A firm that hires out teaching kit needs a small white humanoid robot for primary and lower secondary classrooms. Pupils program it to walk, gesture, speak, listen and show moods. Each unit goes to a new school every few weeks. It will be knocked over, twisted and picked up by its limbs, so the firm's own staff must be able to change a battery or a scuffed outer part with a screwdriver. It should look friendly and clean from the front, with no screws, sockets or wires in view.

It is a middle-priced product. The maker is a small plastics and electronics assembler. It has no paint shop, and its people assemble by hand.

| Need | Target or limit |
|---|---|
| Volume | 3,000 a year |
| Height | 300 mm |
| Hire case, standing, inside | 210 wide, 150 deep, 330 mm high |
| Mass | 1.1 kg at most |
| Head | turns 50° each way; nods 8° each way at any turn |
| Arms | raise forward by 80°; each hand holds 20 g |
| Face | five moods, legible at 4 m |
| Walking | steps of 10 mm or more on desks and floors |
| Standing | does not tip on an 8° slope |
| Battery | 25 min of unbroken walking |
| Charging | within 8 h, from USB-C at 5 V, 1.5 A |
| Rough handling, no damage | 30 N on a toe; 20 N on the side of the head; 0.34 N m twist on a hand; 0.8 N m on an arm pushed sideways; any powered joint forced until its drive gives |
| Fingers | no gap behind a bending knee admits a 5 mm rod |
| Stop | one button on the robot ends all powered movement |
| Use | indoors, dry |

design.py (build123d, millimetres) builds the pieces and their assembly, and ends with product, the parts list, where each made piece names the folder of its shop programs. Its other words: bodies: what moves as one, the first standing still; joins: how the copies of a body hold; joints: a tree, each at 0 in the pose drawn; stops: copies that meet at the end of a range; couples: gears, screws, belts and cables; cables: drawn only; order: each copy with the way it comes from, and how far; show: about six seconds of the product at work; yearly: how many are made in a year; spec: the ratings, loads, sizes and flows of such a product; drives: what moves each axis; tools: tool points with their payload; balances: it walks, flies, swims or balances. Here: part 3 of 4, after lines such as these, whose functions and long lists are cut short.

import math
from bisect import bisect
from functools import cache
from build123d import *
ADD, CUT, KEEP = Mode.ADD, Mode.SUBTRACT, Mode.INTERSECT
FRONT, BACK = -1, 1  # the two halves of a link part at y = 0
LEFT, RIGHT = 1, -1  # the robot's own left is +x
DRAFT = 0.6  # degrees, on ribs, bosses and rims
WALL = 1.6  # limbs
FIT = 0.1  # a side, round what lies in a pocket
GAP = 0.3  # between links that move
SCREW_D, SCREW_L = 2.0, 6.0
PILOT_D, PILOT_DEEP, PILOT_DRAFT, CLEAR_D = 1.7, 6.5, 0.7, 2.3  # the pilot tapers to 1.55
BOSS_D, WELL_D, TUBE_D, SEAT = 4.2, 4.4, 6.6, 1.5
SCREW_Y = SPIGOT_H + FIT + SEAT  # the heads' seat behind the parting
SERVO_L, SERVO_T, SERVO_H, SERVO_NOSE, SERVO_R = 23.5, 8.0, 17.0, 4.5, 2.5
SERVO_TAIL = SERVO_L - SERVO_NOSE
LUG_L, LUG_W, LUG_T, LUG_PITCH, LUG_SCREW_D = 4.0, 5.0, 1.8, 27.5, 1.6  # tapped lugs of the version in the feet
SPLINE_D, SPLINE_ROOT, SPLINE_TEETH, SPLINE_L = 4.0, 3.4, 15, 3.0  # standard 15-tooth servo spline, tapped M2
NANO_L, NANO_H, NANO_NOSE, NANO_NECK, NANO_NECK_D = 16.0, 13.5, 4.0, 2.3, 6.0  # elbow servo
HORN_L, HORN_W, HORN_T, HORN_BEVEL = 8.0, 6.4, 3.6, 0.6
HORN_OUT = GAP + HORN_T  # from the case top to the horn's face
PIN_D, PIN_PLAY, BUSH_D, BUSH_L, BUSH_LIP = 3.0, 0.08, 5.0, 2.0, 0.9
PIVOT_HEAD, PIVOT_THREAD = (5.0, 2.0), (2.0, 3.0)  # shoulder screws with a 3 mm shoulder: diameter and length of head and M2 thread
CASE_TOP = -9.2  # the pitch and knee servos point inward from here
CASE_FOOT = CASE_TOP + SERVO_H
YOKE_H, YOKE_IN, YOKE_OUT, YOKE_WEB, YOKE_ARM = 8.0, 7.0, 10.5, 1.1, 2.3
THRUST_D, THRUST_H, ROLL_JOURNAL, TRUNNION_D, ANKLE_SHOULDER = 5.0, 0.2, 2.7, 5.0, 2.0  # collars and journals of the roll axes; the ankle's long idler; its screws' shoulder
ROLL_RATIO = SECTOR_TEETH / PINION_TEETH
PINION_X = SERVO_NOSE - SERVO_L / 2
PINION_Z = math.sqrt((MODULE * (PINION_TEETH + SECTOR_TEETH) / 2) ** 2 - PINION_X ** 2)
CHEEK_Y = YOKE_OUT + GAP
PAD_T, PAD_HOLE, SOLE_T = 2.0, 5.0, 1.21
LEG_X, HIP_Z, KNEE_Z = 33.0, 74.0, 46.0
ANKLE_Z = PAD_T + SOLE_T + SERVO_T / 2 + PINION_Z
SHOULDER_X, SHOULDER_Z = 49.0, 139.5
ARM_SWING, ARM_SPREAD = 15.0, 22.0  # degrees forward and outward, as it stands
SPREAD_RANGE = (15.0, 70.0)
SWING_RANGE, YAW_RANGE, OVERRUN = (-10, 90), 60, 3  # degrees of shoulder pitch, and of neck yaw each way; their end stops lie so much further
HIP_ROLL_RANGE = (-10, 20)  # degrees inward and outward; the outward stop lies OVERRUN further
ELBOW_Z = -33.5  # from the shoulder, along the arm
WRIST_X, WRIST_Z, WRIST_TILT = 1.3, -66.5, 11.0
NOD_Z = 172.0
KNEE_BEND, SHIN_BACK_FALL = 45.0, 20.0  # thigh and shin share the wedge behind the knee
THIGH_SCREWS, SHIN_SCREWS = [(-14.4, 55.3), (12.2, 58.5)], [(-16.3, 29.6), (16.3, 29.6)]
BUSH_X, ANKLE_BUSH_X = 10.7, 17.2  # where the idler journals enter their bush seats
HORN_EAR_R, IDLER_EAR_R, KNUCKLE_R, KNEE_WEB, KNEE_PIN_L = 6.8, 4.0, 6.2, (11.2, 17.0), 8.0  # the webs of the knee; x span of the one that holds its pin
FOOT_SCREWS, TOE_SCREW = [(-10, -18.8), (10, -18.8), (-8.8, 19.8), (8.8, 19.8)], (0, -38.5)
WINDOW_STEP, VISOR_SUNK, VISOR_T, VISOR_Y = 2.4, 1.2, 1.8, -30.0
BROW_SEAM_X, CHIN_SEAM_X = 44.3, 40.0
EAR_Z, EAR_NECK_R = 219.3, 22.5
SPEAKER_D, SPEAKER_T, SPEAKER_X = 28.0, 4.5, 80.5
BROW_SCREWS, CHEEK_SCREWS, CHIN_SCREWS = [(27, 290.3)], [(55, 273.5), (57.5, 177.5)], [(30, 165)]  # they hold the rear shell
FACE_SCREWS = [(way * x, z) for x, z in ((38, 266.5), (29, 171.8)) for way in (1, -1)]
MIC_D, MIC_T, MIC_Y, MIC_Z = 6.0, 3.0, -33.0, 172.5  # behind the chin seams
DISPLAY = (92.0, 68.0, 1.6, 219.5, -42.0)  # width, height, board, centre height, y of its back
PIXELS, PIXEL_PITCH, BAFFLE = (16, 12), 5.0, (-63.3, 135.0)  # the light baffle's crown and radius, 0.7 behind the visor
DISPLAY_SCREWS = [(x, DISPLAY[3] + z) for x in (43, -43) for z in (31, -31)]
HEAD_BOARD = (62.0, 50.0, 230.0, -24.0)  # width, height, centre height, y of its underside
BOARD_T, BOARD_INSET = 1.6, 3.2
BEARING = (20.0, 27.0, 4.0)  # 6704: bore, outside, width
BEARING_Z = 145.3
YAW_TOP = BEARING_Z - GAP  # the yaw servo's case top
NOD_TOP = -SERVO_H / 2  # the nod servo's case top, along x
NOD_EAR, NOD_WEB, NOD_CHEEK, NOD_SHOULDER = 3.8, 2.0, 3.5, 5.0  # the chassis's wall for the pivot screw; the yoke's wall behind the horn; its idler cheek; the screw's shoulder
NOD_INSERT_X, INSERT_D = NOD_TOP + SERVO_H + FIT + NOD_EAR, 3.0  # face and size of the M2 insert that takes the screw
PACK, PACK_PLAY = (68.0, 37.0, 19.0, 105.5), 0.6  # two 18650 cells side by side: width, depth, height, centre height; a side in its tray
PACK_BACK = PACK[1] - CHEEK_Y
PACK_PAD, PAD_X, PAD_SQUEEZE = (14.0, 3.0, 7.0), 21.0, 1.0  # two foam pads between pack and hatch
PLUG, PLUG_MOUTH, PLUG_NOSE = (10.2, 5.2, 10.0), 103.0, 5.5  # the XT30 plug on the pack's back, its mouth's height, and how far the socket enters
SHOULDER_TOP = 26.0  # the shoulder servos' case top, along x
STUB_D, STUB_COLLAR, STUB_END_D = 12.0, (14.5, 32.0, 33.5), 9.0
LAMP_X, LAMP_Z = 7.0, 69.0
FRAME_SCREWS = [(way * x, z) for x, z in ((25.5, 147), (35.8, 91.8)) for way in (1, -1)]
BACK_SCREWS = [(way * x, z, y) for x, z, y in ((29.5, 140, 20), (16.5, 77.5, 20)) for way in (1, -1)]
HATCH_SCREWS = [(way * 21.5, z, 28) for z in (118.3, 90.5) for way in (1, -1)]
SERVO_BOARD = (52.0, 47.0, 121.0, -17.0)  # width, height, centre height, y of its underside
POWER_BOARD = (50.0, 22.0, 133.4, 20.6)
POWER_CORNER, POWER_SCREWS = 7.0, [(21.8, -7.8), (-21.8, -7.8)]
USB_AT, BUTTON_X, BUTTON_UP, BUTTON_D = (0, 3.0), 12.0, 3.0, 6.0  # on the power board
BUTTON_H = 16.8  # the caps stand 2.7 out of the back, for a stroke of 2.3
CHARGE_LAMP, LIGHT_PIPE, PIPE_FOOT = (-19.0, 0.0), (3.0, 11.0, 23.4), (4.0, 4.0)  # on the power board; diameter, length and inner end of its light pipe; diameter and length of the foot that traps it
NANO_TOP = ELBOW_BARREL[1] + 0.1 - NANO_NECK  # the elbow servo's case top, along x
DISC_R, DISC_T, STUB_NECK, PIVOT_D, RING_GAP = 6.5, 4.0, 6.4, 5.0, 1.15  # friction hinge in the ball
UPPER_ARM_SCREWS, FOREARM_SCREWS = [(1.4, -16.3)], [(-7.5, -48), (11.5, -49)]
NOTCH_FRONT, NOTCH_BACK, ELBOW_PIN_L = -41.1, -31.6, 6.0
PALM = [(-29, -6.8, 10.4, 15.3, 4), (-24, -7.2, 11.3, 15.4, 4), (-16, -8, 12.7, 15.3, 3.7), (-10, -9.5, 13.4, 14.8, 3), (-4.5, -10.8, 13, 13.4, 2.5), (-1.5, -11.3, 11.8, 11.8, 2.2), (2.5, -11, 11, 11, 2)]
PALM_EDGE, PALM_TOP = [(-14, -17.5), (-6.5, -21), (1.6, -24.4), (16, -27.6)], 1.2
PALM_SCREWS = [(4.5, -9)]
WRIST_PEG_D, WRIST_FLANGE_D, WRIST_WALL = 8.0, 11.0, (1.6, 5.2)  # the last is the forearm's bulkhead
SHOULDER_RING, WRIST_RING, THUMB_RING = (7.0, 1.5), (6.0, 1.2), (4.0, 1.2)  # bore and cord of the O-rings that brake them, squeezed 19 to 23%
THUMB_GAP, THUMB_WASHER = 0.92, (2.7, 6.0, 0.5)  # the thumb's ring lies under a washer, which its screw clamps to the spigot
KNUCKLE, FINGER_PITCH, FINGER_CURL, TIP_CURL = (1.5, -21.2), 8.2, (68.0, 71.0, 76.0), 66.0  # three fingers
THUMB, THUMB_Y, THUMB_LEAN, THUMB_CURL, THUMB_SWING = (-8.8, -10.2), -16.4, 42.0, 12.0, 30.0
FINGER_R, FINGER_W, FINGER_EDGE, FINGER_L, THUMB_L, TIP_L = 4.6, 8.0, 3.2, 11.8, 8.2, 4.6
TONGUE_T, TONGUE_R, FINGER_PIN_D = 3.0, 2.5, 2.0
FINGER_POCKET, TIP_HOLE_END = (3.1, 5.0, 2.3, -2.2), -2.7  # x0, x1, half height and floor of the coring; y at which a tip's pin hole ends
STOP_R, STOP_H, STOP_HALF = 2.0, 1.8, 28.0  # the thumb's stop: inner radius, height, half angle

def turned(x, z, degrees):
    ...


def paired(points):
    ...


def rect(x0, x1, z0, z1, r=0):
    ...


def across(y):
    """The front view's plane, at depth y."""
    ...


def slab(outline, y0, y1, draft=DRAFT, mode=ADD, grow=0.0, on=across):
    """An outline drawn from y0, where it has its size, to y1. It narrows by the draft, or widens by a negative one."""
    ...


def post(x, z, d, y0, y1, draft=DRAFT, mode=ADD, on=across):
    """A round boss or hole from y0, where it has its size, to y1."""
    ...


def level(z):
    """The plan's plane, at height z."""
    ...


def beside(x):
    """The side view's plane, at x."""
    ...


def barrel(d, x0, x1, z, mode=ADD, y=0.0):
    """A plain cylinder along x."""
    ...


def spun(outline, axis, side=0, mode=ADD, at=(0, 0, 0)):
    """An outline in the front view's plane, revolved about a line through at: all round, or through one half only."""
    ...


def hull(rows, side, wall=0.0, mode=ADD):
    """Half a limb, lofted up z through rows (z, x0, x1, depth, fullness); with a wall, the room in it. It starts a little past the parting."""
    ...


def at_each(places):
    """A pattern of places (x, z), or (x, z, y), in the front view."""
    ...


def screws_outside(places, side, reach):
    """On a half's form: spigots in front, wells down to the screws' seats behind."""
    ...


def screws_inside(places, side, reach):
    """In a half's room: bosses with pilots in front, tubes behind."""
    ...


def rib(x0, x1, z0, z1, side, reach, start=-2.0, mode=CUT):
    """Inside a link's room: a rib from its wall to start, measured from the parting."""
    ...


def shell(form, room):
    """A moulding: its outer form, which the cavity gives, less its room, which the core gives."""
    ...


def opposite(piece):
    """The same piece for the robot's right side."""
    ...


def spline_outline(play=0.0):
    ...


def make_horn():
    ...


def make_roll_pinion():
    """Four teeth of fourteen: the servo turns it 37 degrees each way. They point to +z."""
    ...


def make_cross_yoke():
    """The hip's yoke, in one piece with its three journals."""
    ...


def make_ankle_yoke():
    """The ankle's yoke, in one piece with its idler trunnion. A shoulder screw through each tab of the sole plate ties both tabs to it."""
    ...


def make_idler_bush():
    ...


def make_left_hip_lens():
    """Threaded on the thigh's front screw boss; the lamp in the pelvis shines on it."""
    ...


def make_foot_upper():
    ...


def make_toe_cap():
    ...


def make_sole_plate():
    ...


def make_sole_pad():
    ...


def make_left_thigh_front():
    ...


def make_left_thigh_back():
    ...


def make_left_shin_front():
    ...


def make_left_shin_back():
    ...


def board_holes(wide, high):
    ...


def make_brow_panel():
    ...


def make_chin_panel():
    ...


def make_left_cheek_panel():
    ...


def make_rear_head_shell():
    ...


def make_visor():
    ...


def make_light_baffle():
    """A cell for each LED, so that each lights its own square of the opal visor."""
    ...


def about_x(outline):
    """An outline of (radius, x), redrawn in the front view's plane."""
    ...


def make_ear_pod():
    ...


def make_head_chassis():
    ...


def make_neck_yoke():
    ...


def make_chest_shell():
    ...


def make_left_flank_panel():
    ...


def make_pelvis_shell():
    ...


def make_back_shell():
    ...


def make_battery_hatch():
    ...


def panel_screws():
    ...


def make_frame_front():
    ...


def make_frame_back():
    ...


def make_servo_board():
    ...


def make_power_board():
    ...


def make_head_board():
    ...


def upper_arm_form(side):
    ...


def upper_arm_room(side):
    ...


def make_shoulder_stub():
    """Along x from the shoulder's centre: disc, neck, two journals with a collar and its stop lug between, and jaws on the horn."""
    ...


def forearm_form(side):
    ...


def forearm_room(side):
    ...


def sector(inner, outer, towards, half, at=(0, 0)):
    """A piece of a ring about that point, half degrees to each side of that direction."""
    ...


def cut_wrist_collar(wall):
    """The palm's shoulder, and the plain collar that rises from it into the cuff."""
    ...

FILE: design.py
@cache
def palm_form(side):
    (w0, w1), bore, r = WRIST_WALL, WRIST_RING[0], WRIST_PEG_D / 2
    middle, flange = (w0 + w1) / 2, WRIST_FLANGE_D / 2
    with BuildPart() as form:
        hull(PALM, side)
        slab([*PALM_EDGE, (16, PALM_TOP), (-14, PALM_TOP)], 0, side * 18, mode=KEEP)
        cut_wrist_collar(0)
        spun([(0, 0), (r, 0), (r, middle - 0.85), (bore / 2 + 0.15, middle - 0.8), (bore / 2 + 0.15, middle + 0.8), (r, middle + 0.85), (r, w1 + 0.05), (flange, w1 + 0.1), (flange, w1 + 2.6), (0, w1 + 2.8)], Axis.Z, side)  # wrist peg
        slab(rect(flange - 2, flange + 3, w1 + 0.2, w1 + 2.55), 0, side * 3, 0)  # its stop lug
        if side == FRONT:
            post(*THUMB, 2 * FINGER_R + 0.2, 0, THUMB_Y + FINGER_W / 2)
        else:
            spun([(0, -FINGER_R - 0.1), [turned(FINGER_R + 0.1, 0, a) for a in (-60, -30, 0, 30, 60)], (0, FINGER_R + 0.1)], Axis.Z, side, at=(THUMB[0], 0, THUMB[1]))
        screws_outside(PALM_SCREWS, side, 18)
    return form.part


@cache
def palm_outside(side):
    """The palm's form with the recess for the thumb's root."""
    with BuildPart() as form:
        add(palm_form(side))
        if side == FRONT:
            with BuildPart(mode=Mode.PRIVATE) as recess:
                post(*THUMB, 2 * FINGER_R + 0.7, THUMB_Y + FINGER_W / 2, -22, -DRAFT)
                slab(rect(-20, THUMB[0] + 2, -26, THUMB[1]), THUMB_Y + FINGER_W / 2, -22, -DRAFT)
            add(recess.part, mode=CUT)
            lug = sector(STOP_R + 0.2, FINGER_R, THUMB_LEAN, STOP_HALF, THUMB)
            slab(lug, THUMB_Y + FINGER_W / 2 + 0.5, THUMB_Y + FINGER_W / 2 - STOP_H, 0)  # the thumb's stop
    return form.part


@cache
def palm_room(side):
    (x, z), reach, r = KNUCKLE, FINGER_PITCH + FINGER_W / 2 + 0.1, FINGER_R + 0.05
    with BuildPart() as room:
        hull(PALM, side, WALL)
        cut_wrist_collar(WALL)
        slab(rect(-20, 20, PALM_TOP - WALL, 10), -2 * side, side * 18, -DRAFT, CUT)
        rib(x + 3, 20, z - 5, z - 3.2, side, 18)  # the fingers' stop when straight
        rib(-20, x - 4.4, z + 3.5, z + (7.2 if side == FRONT else 5.6), side, 18)  # and when closed
        post(x, z, 6, side * (reach - 0.5), side * 18, -DRAFT, CUT)
        if side == FRONT:
            post(*THUMB, 2 * FINGER_R + 3, THUMB_Y + FINGER_W / 2 + SEAT, -18, -DRAFT, CUT)
            post(*THUMB, 2 * FINGER_R + 0.3, 2, -18, -DRAFT, CUT)
            post(*THUMB, THUMB_RING[0] + 2 * THUMB_RING[1] + 0.3, THUMB_Y + FINGER_W / 2 + SEAT, 1, -DRAFT)
            post(*THUMB, THUMB_RING[0] + 0.2, -8, -14, 0)
        else:
            post(*THUMB, 6, -0.5, 2.4, 8)
        screws_inside(PALM_SCREWS, side, 18)
        slab([(x + r, z - 10), (x + r, z), [(x + (r + 0.2) * math.cos(t), z + (r + 0.2) * math.sin(t)) for t in (0.5, 1)], (x, z + r + 0.1), (-15, z + r - 1.5), (-15, z - 10)], side * reach, -side * 0.7, -DRAFT)
        post(x, z, PIN_D, side * (reach - 1), side * (reach + 1.75), 0)
        post(0, 0, 3, -1, WRIST_WALL[1] + 4, 0, on=level)  # cores out the wrist peg
    return room.part


def digit_blank(length):
    with BuildPart() as blank:
        with BuildSketch(across(0)):
            with Locations((length / 2, 0)):
                SlotCenterToCenter(length, 2 * FINGER_R)
        extrude(amount=FINGER_W / 2, both=True)
        fillet(blank.faces().filter_by(Axis.Y).edges(), FINGER_EDGE)
    return blank.part


def digit_base(length):
    """A first segment along +x, its back toward +z, ending in a socket and a tongue for the tip."""
    with BuildPart() as base:
        add(digit_blank(length))
        post(length, 0, 2 * FINGER_R + 0.5, -5, 5, 0, CUT)
        slab([(length - 4.2, -2), (length - 5.2, -6), (length + 6, -6), (length + 6, 6), (length - 2, 6), (length - 2.6, 3)], -5, 5, 0, CUT)
        slab([(length - 5.5, TONGUE_R), (length - 5.5, -TONGUE_R), (length, -TONGUE_R), [(length + x, z) for x, z in (turned(TONGUE_R, 0, a) for a in range(-60, 61, 30))], (length, TONGUE_R)], -TONGUE_T / 2, TONGUE_T / 2, 0)
        post(length, 0, FINGER_PIN_D, -3, 3, 0, CUT)
    return base.part


@cache
def make_left_finger_base():
    with BuildPart() as base:
        add(digit_base(FINGER_L))
        for side in (FRONT, BACK):
            post(0, 0, PIN_D + 1.4, 0, side * FINGER_W / 2, 0)
        post(0, 0, PIN_D, -5, 5, 0, CUT)  # the knuckle's spring pin presses on this
        x0, x1, half, floor = FINGER_POCKET
        slab(rect(x0, x1, -half, half, 0.7), floor, 5, -DRAFT, CUT)  # cored from behind
    return base.part


@cache
def make_right_thumb_base():
    top = FINGER_W / 2 + SEAT + THUMB_GAP
    with BuildPart() as base:
        add(digit_base(THUMB_L))
        with BuildPart(mode=Mode.PRIVATE) as heel:
            post(0, 0, 2 * FINGER_R - 0.1, 0, FINGER_W / 2)
            post(THUMB_L, 0, 2 * FINGER_R + 0.7, -5, 5, 0, CUT)
        add(heel.part)
        slab(sector(STOP_R, FINGER_R + 2, 180, THUMB_SWING + STOP_HALF), 5, FINGER_W / 2 - STOP_H - 0.2, 0, CUT)  # the palm's stop runs in this
        post(0, 0, THUMB_RING[0] - 0.04, FINGER_W / 2 - 1, top, 0)  # spigot
        post(0, 0, PILOT_D, top + 0.2, -2.2, PILOT_DRAFT, CUT)
    return base.part


@cache
def tip_slot():
    with BuildPart() as slot:
        slab(rect(-7, TIP_L + 0.9, -TONGUE_T / 2 - 0.1, TONGUE_T / 2 + 0.1), TONGUE_R + 0.25, -6, -DRAFT, on=level)
    return slot.part


@cache
def make_left_finger_tip():
    with BuildPart() as tip:
        add(digit_blank(TIP_L))
        add(tip_slot(), mode=CUT)
        post(0, 0, FINGER_PIN_D, 5, TIP_HOLE_END, 0, CUT)  # drilled from behind; the front stays closed
    return tip.part


@cache
def make_left_upper_arm_front():
    return shell(upper_arm_form(FRONT), upper_arm_room(FRONT))


@cache
def make_left_upper_arm_back():
    return shell(upper_arm_form(BACK), upper_arm_room(BACK))


@cache
def make_left_forearm_front():
    return shell(forearm_form(FRONT), forearm_room(FRONT))


@cache
def make_left_forearm_back():
    return shell(forearm_form(BACK), forearm_room(BACK))


@cache
def make_left_palm_front():
    return shell(palm_outside(FRONT), palm_room(FRONT))


@cache
def make_left_palm_back():
    return shell(palm_outside(BACK), palm_room(BACK))


# ---------------------------------------------------------------- the right side's mouldings

@cache
def make_right_thigh_front():
    return opposite(make_left_thigh_front())


@cache
def make_right_thigh_back():
    return opposite(make_left_thigh_back())


@cache
def make_right_shin_front():
    return opposite(make_left_shin_front())


@cache
def make_right_shin_back():
    return opposite(make_left_shin_back())


@cache
def make_right_hip_lens():
    return opposite(make_left_hip_lens())


@cache
def make_right_cheek_panel():
    return opposite(make_left_cheek_panel())


@cache
def make_right_flank_panel():
    return opposite(make_left_flank_panel())


@cache
def make_right_upper_arm_front():
    return opposite(make_left_upper_arm_front())


@cache
def make_right_upper_arm_back():
    return opposite(make_left_upper_arm_back())


@cache
def make_right_forearm_front():
    return opposite(make_left_forearm_front())


@cache
def make_right_forearm_back():
    return opposite(make_left_forearm_back())


@cache
def make_right_palm_front():
    return opposite(make_left_palm_front())


@cache
def make_right_palm_back():
    return opposite(make_left_palm_back())


@cache
def make_right_finger_base():
    return opposite(make_left_finger_base())


@cache
def make_right_finger_tip():
    """Also the tip of the left thumb, which curls the other way."""
    return opposite(make_left_finger_tip())


@cache
def make_left_thumb_base():
    return opposite(make_right_thumb_base())


# ---------------------------------------------------------------- bought parts

def servo_body(nose, tail, high, r):
    slab([(-SERVO_T / 2, -tail, 0.5), (SERVO_T / 2, -tail, 0.5), (SERVO_T / 2, nose, r), (-SERVO_T / 2, nose, r)], 0, high, 0, on=beside)


@cache
def make_servo_case():
    with BuildPart() as case:
        servo_body(SERVO_NOSE, SERVO_TAIL, SERVO_H, SERVO_R)
        barrel(SPLINE_D + 0.04, -1, 4.02, 0, CUT)
    return case.part


def lug_holes():
    return [(YOKE_IN - GAP, PINION_X + way * LUG_PITCH / 2) for way in (1, -1)]


@cache
def make_foot_servo_case():
    with BuildPart() as case:
        add(make_servo_case())
        x = lug_holes()[0][0]
        slab([(SERVO_H - 1.4, SERVO_T / 2 + 0.5), (SERVO_H + 0.5, SERVO_T / 2 + 0.5), (SERVO_H + 0.5, SERVO_T / 2 - 1.4)], -20, 6, 0, CUT, on=level)
        slab(rect(x - LUG_W / 2, x + LUG_W / 2, -SERVO_TAIL - LUG_L, SERVO_NOSE + LUG_L, 1.5), SERVO_T / 2 - LUG_T, SERVO_T / 2, 0)
        for x, z in lug_holes():
            post(x, z, LUG_SCREW_D, SERVO_T / 2 - LUG_T - 0.5, SERVO_T / 2 + 1, 0, CUT)
    return case.part


@cache
def make_elbow_servo_case():
    with BuildPart() as case:
        servo_body(NANO_NOSE, NANO_L - NANO_NOSE, NANO_NECK + NANO_H, NANO_NOSE - 0.01)
        barrel(40, -1, NANO_NECK, 0, CUT)
        barrel(NANO_NECK_D, 0, NANO_NECK + 1, 0)
        barrel(SPLINE_D + 0.04, -1, 4.02, 0, CUT)
    return case.part


@cache
def make_servo_output():
    with BuildPart() as output:
        barrel(SPLINE_D, 0, 4, 0)
        slab(spline_outline(), 0, -SPLINE_L, 0, on=beside)
        barrel(2, -SPLINE_L - 1, 3, 0, CUT)
    return output.part


def pan_screw(d, length, head, high, point):
    with BuildPart() as screw:
        spun([(0, -length), (d / 2 - point[0], -length), (d / 2, point[1] - length), (d / 2, 0), (head / 2, 0), (head / 2, high / 2), (head / 3, high), (0, high)], Axis.Z)
        for way in (0, 90):
            with Locations((0, 0, high)):
                Box(head / 2, 0.45, 1.6, rotation=(0, 0, way), mode=CUT)
    return screw.part


@cache
def make_tapping_screw(length=SCREW_L):
    return pan_screw(SCREW_D, length, 3.8, 1.66, (0.8, 1.6))


@cache
def make_machine_screw(d, length):
    return pan_screw(d, length, 2 * d, 0.8 * d, (d / 8, d / 8))


@cache
def make_shoulder_screw(shoulder):
    (head, high), (d, length) = PIVOT_HEAD, PIVOT_THREAD
    with BuildPart() as screw:
        spun([(0, high), (head / 2, high, 0.3), (head / 2, 0), (PIN_D / 2, 0), (PIN_D / 2, -shoulder), (d / 2, -shoulder), (d / 2, 0.3 - shoulder - length), (d / 2 - 0.3, -shoulder - length), (0, -shoulder - length)], Axis.Z)
        with BuildSketch(level(high)):
            RegularPolygon(1, 6, major_radius=False)
        extrude(amount=-1.3, mode=CUT)
    return screw.part

@cache
def make_insert():
    with BuildPart() as insert:
        post(0, 0, INSERT_D, 0, -PIVOT_THREAD[1], 0, on=level)
        post(0, 0, PIVOT_THREAD[0], 1, -4, 0, CUT, level)
    return insert.part


@cache
def make_spring_pin(d, length):
    with BuildPart() as pin:
        add(make_pin(d + 0.04, length))
        Cylinder(0.35 * d, 3 * length, mode=CUT)
    return pin.part


@cache
def make_pin(d, length):
    with BuildPart() as pin:
        Cylinder(d / 2, length, align=(Align.CENTER, Align.CENTER, Align.MIN))
        chamfer(pin.edges().filter_by(GeomType.CIRCLE), d / 10)
    return pin.part


@cache
def make_light_pipe():
    (d, length, _), (foot, high) = LIGHT_PIPE, PIPE_FOOT
    with BuildPart() as pipe:
        add(make_pin(d, length))
        post(0, 0, foot, 0, high, 0, on=level)
    return pipe.part


@cache
def make_ring(bore, outside, high):
    with BuildPart() as ring:
        Cylinder(outside / 2, high, align=(Align.CENTER, Align.CENTER, Align.MIN))
        Cylinder(bore / 2, 3 * high, mode=CUT)
    return ring.part


@cache
def make_friction_ring(bore, cord):
    with BuildPart() as ring:
        Torus((bore + cord) / 2, cord / 2)
    return ring.part


@cache
def make_display():
    wide, high, t, z, y = DISPLAY
    with BuildPart() as display:
        slab(rect(-wide / 2, wide / 2, z - high / 2, z + high / 2, 2), y, y - t, 0)
        slab(rect(-5, 5, z + 9, z + 14), y, y + 6, 0)  # its keyed socket
        with at_each(DISPLAY_SCREWS):
            post(0, 0, 2.2, y + 1, y - 4, 0, CUT)
        with BuildSketch(across(y - t)):
            with Locations((0, z)), GridLocations(PIXEL_PITCH, PIXEL_PITCH, *PIXELS):
                Rectangle(3.5, 3.5)
        extrude(amount=1.2)
    return display.part


@cache
def make_speaker():
    with BuildPart() as speaker:
        spun(about_x([(0, SPEAKER_X - SPEAKER_T), (7.5, SPEAKER_X - SPEAKER_T), (7.5, SPEAKER_X - 3), (SPEAKER_D / 2, SPEAKER_X - 2), (SPEAKER_D / 2, SPEAKER_X), (12.5, SPEAKER_X), (5, SPEAKER_X - 1.2), (0, SPEAKER_X - 0.6)]), Axis.X)
    return speaker.part


@cache
def make_microphone():
    with BuildPart() as microphone:
        post(0, 0, MIC_D, 0, -MIC_T, 0)
    return microphone.part


def plug_section(wall=0.0):
    """An XT30's keyed section, in plan."""
    half, near, far = PLUG[0] / 2 - wall, PACK_BACK + wall, PACK_BACK + PLUG[1] - wall
    return [(-half, near), (half, near, 1.5), (half, far, 1.5), (-half, far)]


@cache
def make_battery_pack():
    with BuildPart() as pack:
        with Locations((0, PACK_BACK - PACK[1] / 2, PACK[3])):
            Box(*PACK[:3])
        fillet(pack.edges().filter_by(Axis.X), 6)
        slab(plug_section(), PLUG_MOUTH, PLUG_MOUTH + PLUG[2], 0, on=level)
        slab(plug_section(0.6), PLUG_MOUTH, PLUG_MOUTH + PLUG_NOSE + 0.2, 0, CUT, on=level)
    return pack.part


@cache
def make_pack_socket():
    with BuildPart() as socket:
        slab(plug_section(), PLUG_MOUTH, PLUG_MOUTH - 7, 0, on=level)
        slab(plug_section(0.59), PLUG_MOUTH, PLUG_MOUTH + PLUG_NOSE, 0, on=level)
    return socket.part


@cache
def make_pack_pad():
    with BuildPart() as pad:
        Box(*PACK_PAD, align=(Align.CENTER, Align.MIN, Align.CENTER))
    return pad.part


@cache
def make_lamp():
    with BuildPart() as lamp:
        spun([(0, 0), (1.9, 0), (1.9, 1), (1.5, 1), (1.5, 5.16, 1.4), (0, 5.16)], Axis.Z)
        for x in (-1.25, 1.25):
            with Locations((x, 0, -2)):
                Box(0.5, 0.5, 4)
    return lamp.part


@cache
def make_push_switch():
    with BuildPart() as switch:
        slab(rect(-3.5, 3.5, -3.5, 3.5), 0, 6, 0, on=level)
        slab(rect(-1.5, 1.5, -1, 1), 6, 8, 0, on=level)
        spun([(0, 8), (BUTTON_D / 2, 8), (BUTTON_D / 2, BUTTON_H, 0.6), (0, BUTTON_H)], Axis.Z)
    return switch.part


# ---------------------------------------------------------------- places

SIDES = {"left": LEFT, "right": RIGHT}
UP, DOWN, FORE, AFT = (0, 0, 1), (0, 0, -1), (0, -1, 0), (0, 1, 0)


def pointing(at, way):
    """A place whose z points that way."""
    return Plane(at, z_dir=way).location


def driven(at, way):
    """A screw's place: its head bears at this point and its shank points that way."""
    return pointing(at, -Vector(way))


def mounted(at, out, tail):
    """A servo's place: where its output's axis meets its case top, the way its output points, and the way its tail points."""
    return Plane(at, x_dir=-Vector(out), z_dir=-Vector(tail)).location


def point(place, *xyz):
    return [round(v, 4) for v in (place * Pos(*xyz)).position]


def heading(place, *xyz):
    return [round(b - a, 4) for a, b in zip(place.position, (place * Pos(*xyz)).position)]


def leg(s):
    return Pos(s * LEG_X, 0, 0)


def cross(s, joint):
    """A yoke's place: the right one is the left turned round, the ankle's the hip's turned over."""
    return Pos(s * LEG_X, 0, HIP_Z if joint == "hip" else ANKLE_Z) * Rot(0, 0, 90 - 90 * s) * Rot(180 * (joint == "ankle"), 0, 0)


def shoulder(s):
    return Pos(s * SHOULDER_X, 0, SHOULDER_Z) * Rot(-ARM_SWING, 0, 0)


def arm(s):
    return shoulder(s) * Rot(0, -s * ARM_SPREAD, 0)


def hand(s):
    return arm(s) * Pos(s * WRIST_X, 0, WRIST_Z) * Rot(0, s * WRIST_TILT, 0)


def digit(s, k):
    """The first segment of finger k, or of the thumb (k = 0)."""
    if k:
        return hand(s) * Pos(s * KNUCKLE[0], (k - 2) * FINGER_PITCH, KNUCKLE[1]) * Rot(0, s * (90 + FINGER_CURL[k - 1]), 0)
    return hand(s) * Pos(s * THUMB[0], THUMB_Y, THUMB[1]) * Rot(0, -s * THUMB_LEAN, 0)


def tip(s, k):
    return digit(s, k) * (Pos(s * FINGER_L, 0, 0) * Rot(0, s * TIP_CURL, 0) if k else Pos(-s * THUMB_L, 0, 0) * Rot(0, -s * THUMB_CURL, 0))


def thumb_well(s, up):
    """On the thumb's axis, this far from the floor of its well in the palm."""
    return hand(s) * pointing((s * THUMB[0], THUMB_Y + FINGER_W / 2 + SEAT + up, THUMB[1]), AFT)


def board_place(board, side):
    """A board's place, its parts toward that side."""
    return Plane((0, board[3], board[2]), x_dir=(-side, 0, 0), z_dir=(0, side, 0)).location


# Each table gives the copies of one piece, in their order, under a label of what they are for.
SERVOS, FOOT_SERVOS, ELBOW_SERVOS, HORNS, PINIONS, HORN_SCREWS, ANKLE_SCREWS, BUSHES, SCREWS, LONG_SCREWS, LUG_SCREWS, TIP_PINS, TIPS = {}, {}, {}, {}, {}, {}, {}, {}, {}, {}, {}, {}, {LEFT: {}, RIGHT: {}}
SERVOS["neck yaw"], HORNS["neck yaw"] = mounted((0, 0, YAW_TOP), UP, AFT), mounted((0, 0, YAW_TOP), UP, (1, 0, 0))
SERVOS["neck pitch"], HORNS["neck pitch"] = mounted((NOD_TOP, 0, NOD_Z), (-1, 0, 0), FORE), mounted((NOD_TOP, 0, NOD_Z), (-1, 0, 0), DOWN)
for name, s in SIDES.items():
    SERVOS[f"{name} shoulder pitch"] = mounted((s * SHOULDER_TOP, 0, SHOULDER_Z), (s, 0, 0), DOWN)
    HORNS[f"{name} shoulder pitch"] = shoulder(s) * mounted((s * (SHOULDER_TOP - SHOULDER_X), 0, 0), (s, 0, 0), FORE)
    ELBOW_SERVOS[f"{name} elbow"] = arm(s) * mounted((s * (NANO_TOP + NANO_NECK), 0, ELBOW_Z), (s, 0, 0), UP)
    HORNS[f"{name} elbow"] = ELBOW_SERVOS[f"{name} elbow"] * Rot(90, 0, 0)
    SERVOS[f"{name} knee"] = HORNS[f"{name} knee"] = leg(s) * mounted((s * CASE_TOP, 0, KNEE_Z), (-s, 0, 0), FORE)
    BUSHES[f"{name} knee"] = leg(s) * pointing((s * (CASE_FOOT + 0.05), 0, KNEE_Z), (s, 0, 0))
    for joint in ("hip", "ankle"):
        yoke, axle = cross(s, joint), (PINION_X, YOKE_IN - GAP, PINION_Z)
        SERVOS[f"{name} {joint} pitch"] = HORNS[f"{name} {joint} pitch"] = yoke * Pos(CASE_TOP, 0, 0)
        (SERVOS if joint == "hip" else FOOT_SERVOS)[f"{name} {joint} roll"] = yoke * mounted(axle, AFT, (-1 if joint == "hip" else 1, 0, 0))
        PINIONS[f"{name} {joint} roll"] = yoke * mounted(axle, AFT, (PINION_X, 0, PINION_Z))
        BUSHES[f"{name} {joint} pitch"] = yoke * pointing(((BUSH_X if joint == "hip" else ANKLE_BUSH_X) + BUSH_LIP + 0.05, 0, 0), (1, 0, 0))
    for link, frame, places in (("thigh", leg(s), THIGH_SCREWS), ("shin", leg(s), SHIN_SCREWS), ("upper arm", arm(s), UPPER_ARM_SCREWS), ("forearm", arm(s), FOREARM_SCREWS), ("palm", hand(s), PALM_SCREWS)):
        SCREWS[f"{name} {link}"] = [frame * driven((s * x, SCREW_Y, z), FORE) for x, z in places]
    SCREWS[f"{name} foot"] = [leg(s) * driven((x, y, PAD_T), UP) for x, y in FOOT_SCREWS]
    SCREWS[f"{name} toe"] = leg(s) * driven((*TOE_SCREW, PAD_T), UP)
    ANKLE_SCREWS[name] = [leg(s) * pointing((0, way * (CHEEK_Y + SOLE_T + FIT), ANKLE_Z), (0, way, 0)) for way in (FRONT, BACK)]
    SCREWS[f"{name} thumb"] = thumb_well(s, THUMB_GAP + THUMB_WASHER[2])
    SCREWS[f"{name} shoulder"] = arm(s) * driven((0, DISC_T / 2 + RING_GAP + SCREW_Y, 0), FORE)
    LUG_SCREWS[name] = [leg(s) * driven((way * LUG_PITCH / 2, 0, PAD_T), UP) for way in (1, -1)]
    for k in range(4):
        TIPS[s if k else -s][f"{name} {k}"] = tip(s, k)
        TIP_PINS[f"{name} {k}"] = tip(s, k) * pointing((0, TIP_HOLE_END, 0), AFT)
OUTPUTS = {**HORNS, **PINIONS}
for axis, place in OUTPUTS.items():
    web = NOD_WEB if axis == "neck pitch" else YOKE_WEB * axis.endswith(("neck yaw", "hip pitch", "ankle pitch"))
    HORN_SCREWS[axis] = place * driven((-(GAP + YOKE_OUT - YOKE_IN if axis in PINIONS else HORN_OUT + web), 0, 0), (1, 0, 0))
SCREWS["frame"] = [driven((x, SCREW_Y, z), FORE) for x, z in FRAME_SCREWS]
SCREWS["panels"] = [driven((x, SEAT - y, z), FORE) for x, z, y in panel_screws()]
SCREWS["back"] = [driven((x, y + SEAT, z), FORE) for x, z, y in BACK_SCREWS]
SCREWS["hatch"] = [driven((x, y + SEAT, z), FORE) for x, z, y in HATCH_SCREWS]
SCREWS["servo board"] = [board_place(SERVO_BOARD, FRONT) * Pos(x, y, BOARD_T) for x, y in board_holes(*SERVO_BOARD[:2])]
SCREWS["power board"] = [board_place(POWER_BOARD, BACK) * Pos(x, y, BOARD_T) for x, y in POWER_SCREWS]
SCREWS["head board"] = [board_place(HEAD_BOARD, BACK) * Pos(x, y, BOARD_T) for x, y in board_holes(*HEAD_BOARD[:2])]
LONG_SCREWS["display"] = [driven((x, DISPLAY[4] - DISPLAY[2] - WALL, z), AFT) for x, z in DISPLAY_SCREWS]
SCREWS["brow and chin"] = [driven((x, SCREW_Y, z), FORE) for x, z in paired(BROW_SCREWS + CHIN_SCREWS)]
SCREWS["cheeks"] = [driven((x, SCREW_Y, z), FORE) for x, z in paired(CHEEK_SCREWS)]
LONG_SCREWS["face"] = [driven((x, VISOR_Y + WALL, z), FORE) for x, z in FACE_SCREWS]


def listed(item):
    return item if isinstance(item, list) else [item]


def every(table):
    return [place for item in table.values() for place in listed(item)]


def copies(piece, table, *labels):
    """The names of the copies that stand under these labels."""
    owners = [label for label, item in table.items() for _ in listed(item)]
    return [f"{piece}-{k + 1}" for label in labels for k, owner in enumerate(owners) if owner == label]


if __name__ == "__main__":
    assembly = Compound(children=[
        Location() * make_frame_back(),  # Frame back-1
        Location() * make_frame_front(),  # Frame front-1
        Location() * make_chest_shell(),  # Chest shell-1
        Location() * make_left_flank_panel(),  # Left flank panel-1
        Location() * make_right_flank_panel(),  # Right flank panel-1
        Location() * make_pelvis_shell(),  # Pelvis shell-1
        Location() * make_back_shell(),  # Back shell-1
        Location() * make_battery_hatch(),  # Battery hatch-1
        Location() * make_battery_pack(),  # Battery pack-1
        Location() * make_pack_socket(),  # Pack socket-1
        *[Pos(s * PAD_X, PACK_BACK, PACK[3]) * make_pack_pad() for s in SIDES.values()],  # Pack pad
        pointing((-CHARGE_LAMP[0], LIGHT_PIPE[2], POWER_BOARD[2] + CHARGE_LAMP[1]), AFT) * make_light_pipe(),  # Light pipe-1
        board_place(SERVO_BOARD, FRONT) * make_servo_board(),  # Servo board-1
        board_place(POWER_BOARD, BACK) * make_power_board(),  # Power board-1
        board_place(POWER_BOARD, BACK) * Pos(-BUTTON_X, BUTTON_UP, BOARD_T) * make_push_switch(),  # Power switch-1
        board_place(POWER_BOARD, BACK) * Pos(BUTTON_X, BUTTON_UP, BOARD_T) * make_push_switch(),  # Stop switch-1
        *[Plane((s * LAMP_X, 0, LAMP_Z), x_dir=UP, z_dir=(s, 0, 0)).location * make_lamp() for s in SIDES.values()],  # Hip lamp
        Pos(0, 0, BEARING_Z) * make_ring(BEARING[0] + 2.8, BEARING[1], BEARING[2]),  # Neck bearing outer-1
        Pos(0, 0, BEARING_Z) * make_ring(BEARING[0], BEARING[0] + 2.7, BEARING[2]),  # Neck bearing inner-1
        Location() * make_neck_yoke(),  # Neck yoke-1
        Location() * make_head_chassis(),  # Head chassis-1
        Location() * make_brow_panel(),  # Brow panel-1
        Location() * make_chin_panel(),  # Chin panel-1
        Location() * make_left_cheek_panel(),  # Left cheek panel-1
        Location() * make_right_cheek_panel(),  # Right cheek panel-1
        Location() * make_rear_head_shell(),  # Rear head shell-1
        Location() * make_visor(),  # Visor-1
        Location() * make_display(),  # Display-1
        Location() * make_light_baffle(),  # Light baffle-1
        pointing((NOD_INSERT_X, 0, NOD_Z), (1, 0, 0)) * make_insert(),  # Neck insert-1
        pointing((NOD_INSERT_X + NOD_SHOULDER, 0, NOD_Z), (1, 0, 0)) * make_shoulder_screw(NOD_SHOULDER),  # Neck screw-1
        board_place(HEAD_BOARD, BACK) * make_head_board(),  # Head board-1
        *[Pos(0, 0, EAR_Z) * Rot(0, 90 - 90 * s, 0) * make_ear_pod() for s in SIDES.values()],  # Ear pod
        *[Pos(0, 0, EAR_Z) * Rot(0, 90 - 90 * s, 0) * make_speaker() for s in SIDES.values()],  # Speaker
        *[Pos(s * CHIN_SEAM_X, MIC_Y, MIC_Z) * make_microphone() for s in SIDES.values()],  # Microphone
        *[shoulder(s) * Rot(0, 0, 90 - 90 * s) * make_shoulder_stub() for s in SIDES.values()],  # Shoulder stub
        *[arm(s) * pointing((0, (DISC_T + RING_GAP) / 2, 0), AFT) * make_friction_ring(*SHOULDER_RING) for s in SIDES.values()],  # Shoulder ring
        arm(LEFT) * make_left_upper_arm_front(),  # Left upper arm front-1
        arm(LEFT) * make_left_upper_arm_back(),  # Left upper arm back-1
        arm(RIGHT) * make_right_upper_arm_front(),  # Right upper arm front-1
        arm(RIGHT) * make_right_upper_arm_back(),  # Right upper arm back-1
        arm(LEFT) * make_left_forearm_front(),  # Left forearm front-1
        arm(LEFT) * make_left_forearm_back(),  # Left forearm back-1
        arm(RIGHT) * make_right_forearm_front(),  # Right forearm front-1
        arm(RIGHT) * make_right_forearm_back(),  # Right forearm back-1
        *[arm(s) * pointing((s * (NANO_TOP - NANO_H - 0.05), 0, ELBOW_Z), (-s, 0, 0)) * make_pin(PIN_D, ELBOW_PIN_L) for s in SIDES.values()],  # Elbow pin
        hand(LEFT) * make_left_palm_front(),  # Left palm front-1
        hand(LEFT) * make_left_palm_back(),  # Left palm back-1
        hand(RIGHT) * make_right_palm_front(),  # Right palm front-1
        hand(RIGHT) * make_right_palm_back(),  # Right palm back-1
        *[hand(s) * Pos(0, 0, sum(WRIST_WALL) / 2) * make_friction_ring(*WRIST_RING) for s in SIDES.values()],  # Wrist ring
        *[thumb_well(s, THUMB_GAP / 2) * make_friction_ring(*THUMB_RING) for s in SIDES.values()],  # Thumb ring
        *[thumb_well(s, THUMB_GAP) * make_ring(*THUMB_WASHER) for s in SIDES.values()],  # Thumb washer
        *[digit(s, 2) * pointing((0, -14, 0), AFT) * make_spring_pin(PIN_D, 28) for s in SIDES.values()],  # Knuckle pin
        *[digit(LEFT, k) * make_left_finger_base() for k in (1, 2, 3)],  # Left finger base
        *[digit(RIGHT, k) * make_right_finger_base() for k in (1, 2, 3)],  # Right finger base
        digit(LEFT, 0) * make_left_thumb_base(),  # Left thumb base-1
        digit(RIGHT, 0) * make_right_thumb_base(),  # Right thumb base-1
        *[place * make_left_finger_tip() for place in every(TIPS[LEFT])],  # Left finger tip
        *[place * make_right_finger_tip() for place in every(TIPS[RIGHT])],  # Right finger tip
        *[place * make_spring_pin(FINGER_PIN_D, 6) for place in every(TIP_PINS)],  # Finger pin
        leg(LEFT) * make_left_thigh_front(),  # Left thigh front-1
        leg(LEFT) * make_left_thigh_back(),  # Left thigh back-1
        leg(RIGHT) * make_right_thigh_front(),  # Right thigh front-1
        leg(RIGHT) * make_right_thigh_back(),  # Right thigh back-1
        leg(LEFT) * make_left_hip_lens(),  # Left hip lens-1
        leg(RIGHT) * make_right_hip_lens(),  # Right hip lens-1
        leg(LEFT) * make_left_shin_front(),  # Left shin front-1
        leg(LEFT) * make_left_shin_back(),  # Left shin back-1
        leg(RIGHT) * make_right_shin_front(),  # Right shin front-1
        leg(RIGHT) * make_right_shin_back(),  # Right shin back-1
        *[cross(s, "hip") * make_cross_yoke() for s in SIDES.values()],  # Cross yoke
        *[cross(s, "ankle") * make_ankle_yoke() for s in SIDES.values()],  # Ankle yoke
        *[leg(s) * make_foot_upper() for s in SIDES.values()],  # Foot upper
        *[leg(s) * make_toe_cap() for s in SIDES.values()],  # Toe cap
        *[leg(s) * make_sole_plate() for s in SIDES.values()],  # Sole plate
        *[leg(s) * make_sole_pad() for s in SIDES.values()],  # Sole pad
        *[place * make_servo_case() for place in every(SERVOS)],  # Servo case
        *[OUTPUTS[axis] * make_servo_output() for axis in SERVOS],  # Servo output
        *[place * make_foot_servo_case() for place in every(FOOT_SERVOS)],  # Foot servo case
        *[OUTPUTS[axis] * make_servo_output() for axis in FOOT_SERVOS],  # Foot servo output
        *[place * make_elbow_servo_case() for place in every(ELBOW_SERVOS)],  # Elbow servo case
        *[OUTPUTS[axis] * make_servo_output() for axis in ELBOW_SERVOS],  # Elbow servo output
        *[place * make_horn() for place in every(HORNS)],  # Horn
        *[place * make_roll_pinion() for place in every(PINIONS)],  # Roll pinion
        *[place * make_machine_screw(2, 5) for place in every(HORN_SCREWS)],  # Horn screw
        *[place * make_machine_screw(LUG_SCREW_D, 3) for place in every(LUG_SCREWS)],  # Lug screw
        *[place * make_shoulder_screw(ANKLE_SHOULDER) for place in every(ANKLE_SCREWS)],  # Ankle screw
        *[leg(s) * pointing((s * (CASE_FOOT + 0.15), 0, KNEE_Z), (s, 0, 0)) * make_pin(PIN_D, KNEE_PIN_L) for s in SIDES.values()],  # Knee pin
        *[place * make_idler_bush() for place in every(BUSHES)],  # Idler bush
        *[place * make_tapping_screw() for place in every(SCREWS)],  # Screw
        *[place * make_tapping_screw(8) for place in every(LONG_SCREWS)],  # Face screw
    ])


# ---------------------------------------------------------------- the product

GLOSS, INSIDE = "#eef0ea plastic", "#3a3d40 plastic"
pieces, bodies, joints, joins, stops, couples, drives, cables, order = {}, {"trunk": []}, [], [], [], [], [], [], []


def made(material, finish, *names):
    for name in names:
        pieces[name] = {"folder": name.lower().replace(" ", "_"), "material": material, "finish": finish}


def handed(*names):
    return [f"{side} {name}" for name in names for side in ("Left", "Right")]


made("ABS", GLOSS, "Brow panel", "Chin panel", "Rear head shell", "Ear pod", "Chest shell", "Pelvis shell", "Back shell", "Battery hatch", "Foot upper", "Toe cap", *handed("cheek panel", "flank panel"))
made("ABS", GLOSS, *handed(*(f"{link} {half}" for link in ("upper arm", "forearm", "palm", "thigh", "shin") for half in ("front", "back"))))
made("PC-ABS", GLOSS, "Neck yoke")
made("PC-ABS", INSIDE, "Head chassis")
made("ABS", GLOSS, "Light baffle")
made("PC", "#dfe3df plastic", "Visor")  # opal: the light matrix shines through it
made("PC", "#f4c4a8 plastic", *handed("hip lens"))
made("PA6-GF30", "#d5d9d5 plastic", "Frame front", "Frame back")
made("PA6", GLOSS, *handed("finger base", "finger tip", "thumb base"))
made("acetal (POM)", GLOSS, "Shoulder stub", "Idler bush")
made("stainless steel 420", "stainless steel", "Cross yoke", "Ankle yoke", "Roll pinion", "Horn")
made("structural steel S355", "zinc steel", "Sole plate")
made("rubber", "#c9cdc8 rubber", "Sole pad")
made("FR4", "green plastic", "Servo board", "Power board", "Head board")

SLIM = "slim serial bus servo 23.5 x 8 x 17, 7.4 V, 0.45 N m, steel gears, ball bearings"
LUGGED = SLIM + ", tapped lugs"
NANO = "nano serial bus servo 16 x 8 x 16, 7.4 V, 0.09 N m, steel gears"
SPLINE_THREAD = [{"male": False, "d": 2, "pitch": 0.4, "from": [-SPLINE_L, 0, 0], "to": [3, 0, 0]}]
LUG_THREADS = [{"male": False, "d": LUG_SCREW_D, "pitch": 0.35, "from": [x, SERVO_T / 2, z], "to": [x, SERVO_T / 2 - LUG_T, z]} for x, z in lug_holes()]
SHOULDER_THREADS = {shoulder: [{"male": True, "d": PIVOT_THREAD[0], "pitch": 0.4, "from": [0, 0, -shoulder], "to": [0, 0, -shoulder - PIVOT_THREAD[1]]}] for shoulder in (ANKLE_SHOULDER, NOD_SHOULDER)}
pieces.update({
    "Servo case": {"bought": SLIM, "material": "aluminium", "finish": "#2b2d33 paint", "grams": 8.4},
    "Servo output": {"bought": SLIM, "material": "steel", "finish": "steel", "grams": 0.6, "threads": SPLINE_THREAD},
    "Foot servo case": {"bought": LUGGED, "material": "aluminium", "finish": "#2b2d33 paint", "grams": 8.8, "threads": LUG_THREADS},
    "Foot servo output": {"bought": LUGGED, "material": "steel", "finish": "steel", "grams": 0.6, "threads": SPLINE_THREAD},
    "Elbow servo case": {"bought": NANO, "material": "plastic", "finish": "black plastic", "grams": 3.2},
    "Elbow servo output": {"bought": NANO, "material": "steel", "finish": "steel", "grams": 0.6, "threads": SPLINE_THREAD},
    "Neck bearing outer": {"bought": "ball bearing 6704 ZZ, 20 x 27 x 4", "material": "steel", "finish": "steel", "grams": 3.8},
    "Neck bearing inner": {"bought": "ball bearing 6704 ZZ, 20 x 27 x 4", "material": "steel", "finish": "steel", "grams": 2.1},
    "Battery pack": {"bought": "lithium-ion battery pack 2S 18650, 7.4 V 3000 mAh 20 A, with protection board, balancer, thermistor and XT30 plug", "material": "plastic", "finish": "#2f5fa8 plastic", "grams": 102},
    "Pack socket": {"bought": "XT30 socket, 30 A peak", "material": "plastic", "finish": "yellow plastic", "grams": 1},
    "Light pipe": {"bought": "light pipe 3 x 11 with a foot, pressed in from behind", "material": "PC", "finish": "clear", "grams": 0.1},
    "Display": {"bought": "addressable RGB LED matrix 16 x 12, 5 V, 15 mA an LED at white", "material": "FR4", "finish": "black plastic", "grams": 30},
    "Speaker": {"bought": "speaker 28 mm, 8 ohm 1 W", "material": "steel", "finish": "black plastic", "grams": 6},
    "Microphone": {"bought": "electret microphone 4 mm in a rubber boot 6 x 3", "material": "rubber", "finish": "black rubber", "grams": 0.3},
    "Power switch": {"bought": "latching push switch 7 x 7, 30 V 0.1 A, white cap", "material": "plastic", "finish": GLOSS, "grams": 0.8},
    "Stop switch": {"bought": "latching push switch 7 x 7, 30 V 0.1 A, normally closed, red cap", "material": "plastic", "finish": "#c0281e plastic", "grams": 0.8},
    "Hip lamp": {"bought": "LED 3", "finish": "orange plastic"},
    "Pack pad": {"bought": "self-adhesive foam pad 14 x 7 x 3", "material": "foam", "finish": "black rubber", "grams": 0.05},
    "Shoulder ring": {"bought": "ORING 7x1.5"},
    "Thumb ring": {"bought": "ORING 4x1.2"},
    "Thumb washer": {"bought": "ISO7089 M2.5"},
    "Wrist ring": {"bought": "ORING 6x1.2"},
    "Elbow pin": {"bought": "ISO2338 3x6"},
    "Neck insert": {"bought": "INSERT M2x3"},
    "Neck screw": {"bought": "shoulder screw 3 x 5, M2", "material": "stainless steel", "finish": "stainless steel", "grams": 0.6, "threads": SHOULDER_THREADS[NOD_SHOULDER]},
    "Ankle screw": {"bought": "shoulder screw 3 x 2, M2", "material": "stainless steel", "finish": "stainless steel", "grams": 0.45, "threads": SHOULDER_THREADS[ANKLE_SHOULDER]},
    "Knuckle pin": {"bought": "coiled spring pin ISO 8751 3 x 28", "material": "spring steel", "finish": "steel", "grams": 0.7},
    "Finger pin": {"bought": "coiled spring pin ISO 8751 2 x 6", "material": "spring steel", "finish": "steel", "grams": 0.07},
    "Knee pin": {"bought": "ISO2338 3x8"},
    "Horn screw": {"bought": "ISO7045 M2x5"},  # horn, lug and shoulder screws are bought with a locking patch
    "Lug screw": {"bought": "ISO7045 M1.6x3"},
    "Screw": {"bought": "TAPPING 2x6"},
    "Face screw": {"bought": "TAPPING 2x8"},
})


def servo(axis):
    """An axis's servo: its case and its output."""
    kind, table = next((kind, table) for kind, table in (("Servo", SERVOS), ("Foot servo", FOOT_SERVOS), ("Elbow servo", ELBOW_SERVOS)) if axis in table)
    return copies(f"{kind} case", table, axis) + copies(f"{kind} output", table, axis)


def horn(axis):
    return (copies("Horn", HORNS, axis) or copies("Roll pinion", PINIONS, axis))[0]


def horn_screw(axis):
    return copies("Horn screw", HORN_SCREWS, axis)[0]


def rotor(axis):
    """All that turns with a servo's output."""
    return [servo(axis)[1], horn(axis), horn_screw(axis)]


def screws(*labels):
    return copies("Screw", SCREWS, *labels)


def bush(label):
    return copies("Idler bush", BUSHES, label)[0]


def hinge(name, on, moves, at, axis, span=None, **more):
    joints.append({"name": name, "type": "hinge", "on": on, "moves": moves, "at": list(at), "axis": list(axis), **({"range": list(span)} if span else {}), **more})


def axis_of(name, on, moves, at, axis, span, speed, peak=0.45):
    """A driven axis. A servo holds a third of its stall torque for good."""
    hinge(name, on, moves, at, axis, span)
    drives.append({"joint": name, "by": servo(name), "rated": round(peak / 3, 3), "peak": peak, "speed": speed, "brake": False})


def posed(name, on, moves, at, axis, span, holds_by, ends, **more):
    """A joint that is set by hand and stays by friction."""
    hinge(name, on, moves, at, axis, span, holds_by=holds_by, **more)
    stops.extend({"joint": name, "at": end, "between": pair} for end, pair in zip(span, ends))


def put(what, way=None, travel=30, **more):
    return {"put": listed(what), **({"from": list(way), "travel": travel} if way else {}), **more}


def group(name, *steps):
    return {"group": name, "steps": list(steps)}


def fitted(axis, screwed=True):
    """A servo, centred, with its horn or pinion."""
    out = heading(OUTPUTS[axis], -1, 0, 0)
    return group(axis + " servo", put(servo(axis)), put(horn(axis), out, 8), *[put(horn_screw(axis), out, 10)] * screwed)


ROLL_PEAK = round(0.45 * ROLL_RATIO * 0.93, 2)  # through the greased pinion and sector
FINGER_RANGE, TIP_RANGE, WRIST_RANGE = (0.0, 86.0), (-5.0, 88.0), (-90, 90)

bodies["neck"] = ["Neck yoke-1", "Neck bearing inner-1", *rotor("neck yaw"), *rotor("neck pitch")]
bodies["head"] = ["Head chassis-1", "Brow panel-1", "Chin panel-1", "Left cheek panel-1", "Right cheek panel-1", "Rear head shell-1", "Visor-1", "Display-1", "Light baffle-1", "Head board-1", servo("neck pitch")[0], "Neck insert-1", "Neck screw-1", *(f"{part}-{k}" for part in ("Ear pod", "Speaker", "Microphone") for k in (1, 2)),
                  *screws("head board", "brow and chin", "cheeks"), *copies("Face screw", LONG_SCREWS, "display", "face")]
axis_of("neck yaw", "trunk", "neck", (0, 0, BEARING_Z + BEARING[2] / 2), UP, (-YAW_RANGE, YAW_RANGE), 120)
axis_of("neck pitch", "neck", "head", (0, 0, NOD_Z), (1, 0, 0), (-12, 12), 90)
joins += [["Neck bearing inner-1", "Neck yoke-1", "press"], ["Neck insert-1", "Head chassis-1", "press"], ["Light pipe-1", "Back shell-1", "press"], ["Pack socket-1", "Battery pack-1", "press"],
          ["Power switch-1", "Power board-1", "solder"], ["Stop switch-1", "Power board-1", "solder"]]
limbs_in, legs_on = [], []  # what goes into the open frame, and what is closed round the hips afterwards

for k, (side, s) in enumerate(SIDES.items(), 1):
    part = lambda name, n=1: f"{side.title()} {name}-{n}"
    halves = lambda link: [part(f"{link} front"), part(f"{link} back")]
    upper, fore, palm, thigh, shin = map(halves, ("upper arm", "forearm", "palm", "thigh", "shin"))
    stub, brake, ring, knuckle, elbow_pin = (f"{name}-{k}" for name in ("Shoulder stub", "Shoulder ring", "Wrist ring", "Knuckle pin", "Elbow pin"))
    joins += [[f"Pack pad-{k}", "Battery pack-1", "glue"], [f"Speaker-{k}", f"Ear pod-{k}", "glue"], [f"Microphone-{k}", "Chin panel-1", "glue"], [f"Sole pad-{k}", f"Sole plate-{k}", "glue"], *([knuckle, half, "press"] for half in palm)]

    # arm
    bodies[f"{side} shoulder"] = [stub, *rotor(f"{side} shoulder pitch")]
    bodies[f"{side} upper arm"] = [*upper, brake, elbow_pin, servo(f"{side} elbow")[0], *screws(f"{side} upper arm", f"{side} shoulder")]
    bodies[f"{side} forearm"] = [*fore, *rotor(f"{side} elbow"), *screws(f"{side} forearm")]
    bodies[f"{side} hand"] = [*palm, ring, knuckle, *screws(f"{side} palm")]
    axis_of(f"{side} shoulder pitch", "trunk", f"{side} shoulder", (s * STUB_COLLAR[1], 0, SHOULDER_Z), (-1, 0, 0), [a - ARM_SWING for a in SWING_RANGE], 300)
    posed(f"{side} shoulder roll", f"{side} shoulder", f"{side} upper arm", point(arm(s), 0, 0, 0), heading(arm(s), 0, -s, 0), [a - ARM_SPREAD for a in SPREAD_RANGE], [brake, stub], [[upper[0], stub]] * 2, after={f"{side} shoulder pitch": 55})
    axis_of(f"{side} elbow", f"{side} upper arm", f"{side} forearm", point(arm(s), 0, 0, ELBOW_Z), heading(arm(s), -1, 0, 0), (0, 80), 300, 0.09)
    posed(f"{side} wrist", f"{side} forearm", f"{side} hand", point(hand(s), 0, 0, sum(WRIST_WALL) / 2), heading(hand(s), 0, 0, s), WRIST_RANGE, [ring, fore[0]], [[palm[0], fore[0]], [palm[1], fore[1]]], after={f"{side} shoulder pitch": 30})
    back, digits, thumb_fixings = heading(hand(s), 0, 1, 0), [], [f"Thumb ring-{k}", f"Thumb washer-{k}", *screws(f"{side} thumb")]
    for n in range(4):
        label, way = f"{side} " + ("thumb", "index", "middle", "little")[n], s if n else -s
        base, end = part("finger base", n) if n else part("thumb base"), copies(("Left" if way == LEFT else "Right") + " finger tip", TIPS[way], f"{side} {n}")[0]
        axle, curl = copies("Finger pin", TIP_PINS, f"{side} {n}")[0], heading(hand(s), 0, way, 0)
        bodies[label], bodies[label + " tip"] = [base, *([] if n else thumb_fixings)], [end, axle]
        if n:
            posed(label, f"{side} hand", label, point(digit(s, n), 0, 0, 0), curl, [a - FINGER_CURL[n - 1] for a in FINGER_RANGE], [knuckle, base], [[base, palm[n == 3]]] * 2, after={label + " tip": -40, f"{side} thumb": -THUMB_SWING})
        else:
            posed(label, f"{side} hand", label, point(digit(s, n), 0, FINGER_W / 2, 0), curl, (-THUMB_SWING, THUMB_SWING), [thumb_fixings[0], palm[0]], [[base, palm[0]]] * 2)
        posed(label + " tip", label, label + " tip", point(tip(s, n), 0, 0, 0), curl, [a - (TIP_CURL if n else THUMB_CURL) for a in TIP_RANGE], [axle, base], [[end, base]] * 2, after={label: -40 if n else -THUMB_SWING})
        joins.append([axle, end, "press"])
        digits.append(group(label, put(base), put(end, heading(tip(s, n), way, 0, 0.6), 15), put(axle, back, 10)))
    order += [
        *digits,
        group(f"{side} hand", put(palm[0]), put(f"@{side} thumb", [-v for v in back], 12), *(put(one, back) for one in thumb_fixings), put(knuckle, back), *(put(f"@{side} {finger}", back, 40) for finger in ("index", "middle", "little")),
              put(palm[1], back, 40), put(screws(f"{side} palm"), back), put(ring, in_place="opened")),
        fitted(f"{side} elbow"), fitted(f"{side} shoulder pitch"),
        group(f"{side} arm", put(upper[0]), put(stub, back), put(brake, back), put(f"@{side} elbow servo", back), put(elbow_pin, back), put(upper[1], back), put(screws(f"{side} upper arm", f"{side} shoulder"), back),
              put(fore[0], [-v for v in back]), put(f"@{side} hand", back, 50), put(fore[1], back), put(screws(f"{side} forearm"), back), put(f"@{side} shoulder pitch servo", (-s, 0, 0), 20)),
    ]

    # leg
    yokes, pivots = {"hip": f"Cross yoke-{k}", "ankle": f"Ankle yoke-{k}"}, copies("Ankle screw", ANKLE_SCREWS, side)
    sole, lens = [f"{name}-{k}" for name in ("Sole plate", "Foot upper", "Toe cap", "Sole pad")], part("hip lens")
    for joint, yoke in yokes.items():
        bodies[f"{side} {joint} yoke"], bodies[f"{side} {joint} pinion"] = [yoke, *rotor(f"{side} {joint} pitch"), *pivots * (joint == "ankle")], rotor(f"{side} {joint} roll")
        towards = lambda *xyz: heading(cross(s, joint), *xyz)
        order += [fitted(f"{side} {joint} roll"), fitted(f"{side} {joint} pitch", False),
                  group(f"{side} {joint} cross", put(yoke), put(f"@{side} {joint} pitch servo", path=[towards(GAP / 2, 0, 0), towards(0, 0, -15)]), put(horn_screw(f"{side} {joint} pitch"), towards(-1, 0, 0), 10), put(bush(f"{side} {joint} pitch"), towards(1, 0, 0), 6))]
    bodies[f"{side} thigh"] = [*thigh, lens, servo(f"{side} hip pitch")[0], bush(f"{side} hip pitch"), f"Knee pin-{k}", *rotor(f"{side} knee"), *screws(f"{side} thigh")]
    bodies[f"{side} shin"] = [*shin, servo(f"{side} knee")[0], servo(f"{side} ankle pitch")[0], bush(f"{side} knee"), bush(f"{side} ankle pitch"), *screws(f"{side} shin")]
    bodies[f"{side} foot"] = [*sole, servo(f"{side} ankle roll")[0], *screws(f"{side} foot", f"{side} toe"), *copies("Lug screw", LUG_SCREWS, side)]
    outward, x = (0, -s, 0), s * LEG_X
    axis_of(f"{side} hip roll", "trunk", f"{side} hip yoke", (x, 0, HIP_Z), outward, HIP_ROLL_RANGE, 200, ROLL_PEAK)
    axis_of(f"{side} hip pitch", f"{side} hip yoke", f"{side} thigh", (x, 0, HIP_Z), (-1, 0, 0), (-30, 30), 200)
    axis_of(f"{side} knee", f"{side} thigh", f"{side} shin", (x, 0, KNEE_Z), (1, 0, 0), (0, KNEE_BEND), 200)
    axis_of(f"{side} ankle pitch", f"{side} shin", f"{side} ankle yoke", (x, 0, ANKLE_Z), (-1, 0, 0), (-20, 20), 200)
    axis_of(f"{side} ankle roll", f"{side} ankle yoke", f"{side} foot", (x, 0, ANKLE_Z), outward, (-20, 20), 200, ROLL_PEAK)
    for joint, on, ratio in (("hip", "trunk", -ROLL_RATIO), ("ankle", f"{side} foot", ROLL_RATIO)):
        hinge(f"{side} {joint} pinion", on, f"{side} {joint} pinion", point(PINIONS[f"{side} {joint} roll"], 0, 0, 0), outward)
        couples.append({"follows": f"{side} {joint} pinion", "drive": f"{side} {joint} roll", "ratio": ratio, "between": [horn(f"{side} {joint} roll"), yokes[joint]]})
    order += [
        group(f"{side} foot", put(sole[0]), put(f"@{side} ankle roll servo", UP), put(copies("Lug screw", LUG_SCREWS, side), DOWN, 10), put(sole[1], UP), put(screws(f"{side} foot"), DOWN, 10),
              put(f"@{side} ankle cross", path=[heading(cross(s, "ankle"), -PINION_X / 6, 0, -PINION_Z / 6), [0, 0, 30]]),
              put(pivots[0], FORE), put(pivots[1], AFT), put(sole[2], UP), put(screws(f"{side} toe"), DOWN, 10), put(sole[3], DOWN, 10)),
        fitted(f"{side} knee"), group(f"{side} knee idler", put(f"Knee pin-{k}"), put(bush(f"{side} knee"), (-s, 0, 0), 6)),
        group(f"{side} lower leg", put(shin[0]), put(f"@{side} foot", AFT, 60), put(f"@{side} knee servo", AFT), put(f"@{side} knee idler", AFT), put(shin[1], AFT, 40), put(screws(f"{side} shin"), AFT)),
        group(f"{side} thigh", put(thigh[0]), put(lens, AFT, 10)),
    ]
    limbs_in += [put(f"@{side} hip cross", FORE), put(f"@{side} hip roll servo", FORE), put(f"@{side} arm", FORE, 40), put(f"Hip lamp-{k}", FORE)]
    legs_on += [put(f"@{side} thigh", FORE, 40), put(f"@{side} lower leg", path=[[0, HORN_L / 2 + 0.3, 0], [0, 0, -30]]), put(thigh[1], AFT, 40), put(screws(f"{side} thigh"), AFT)]
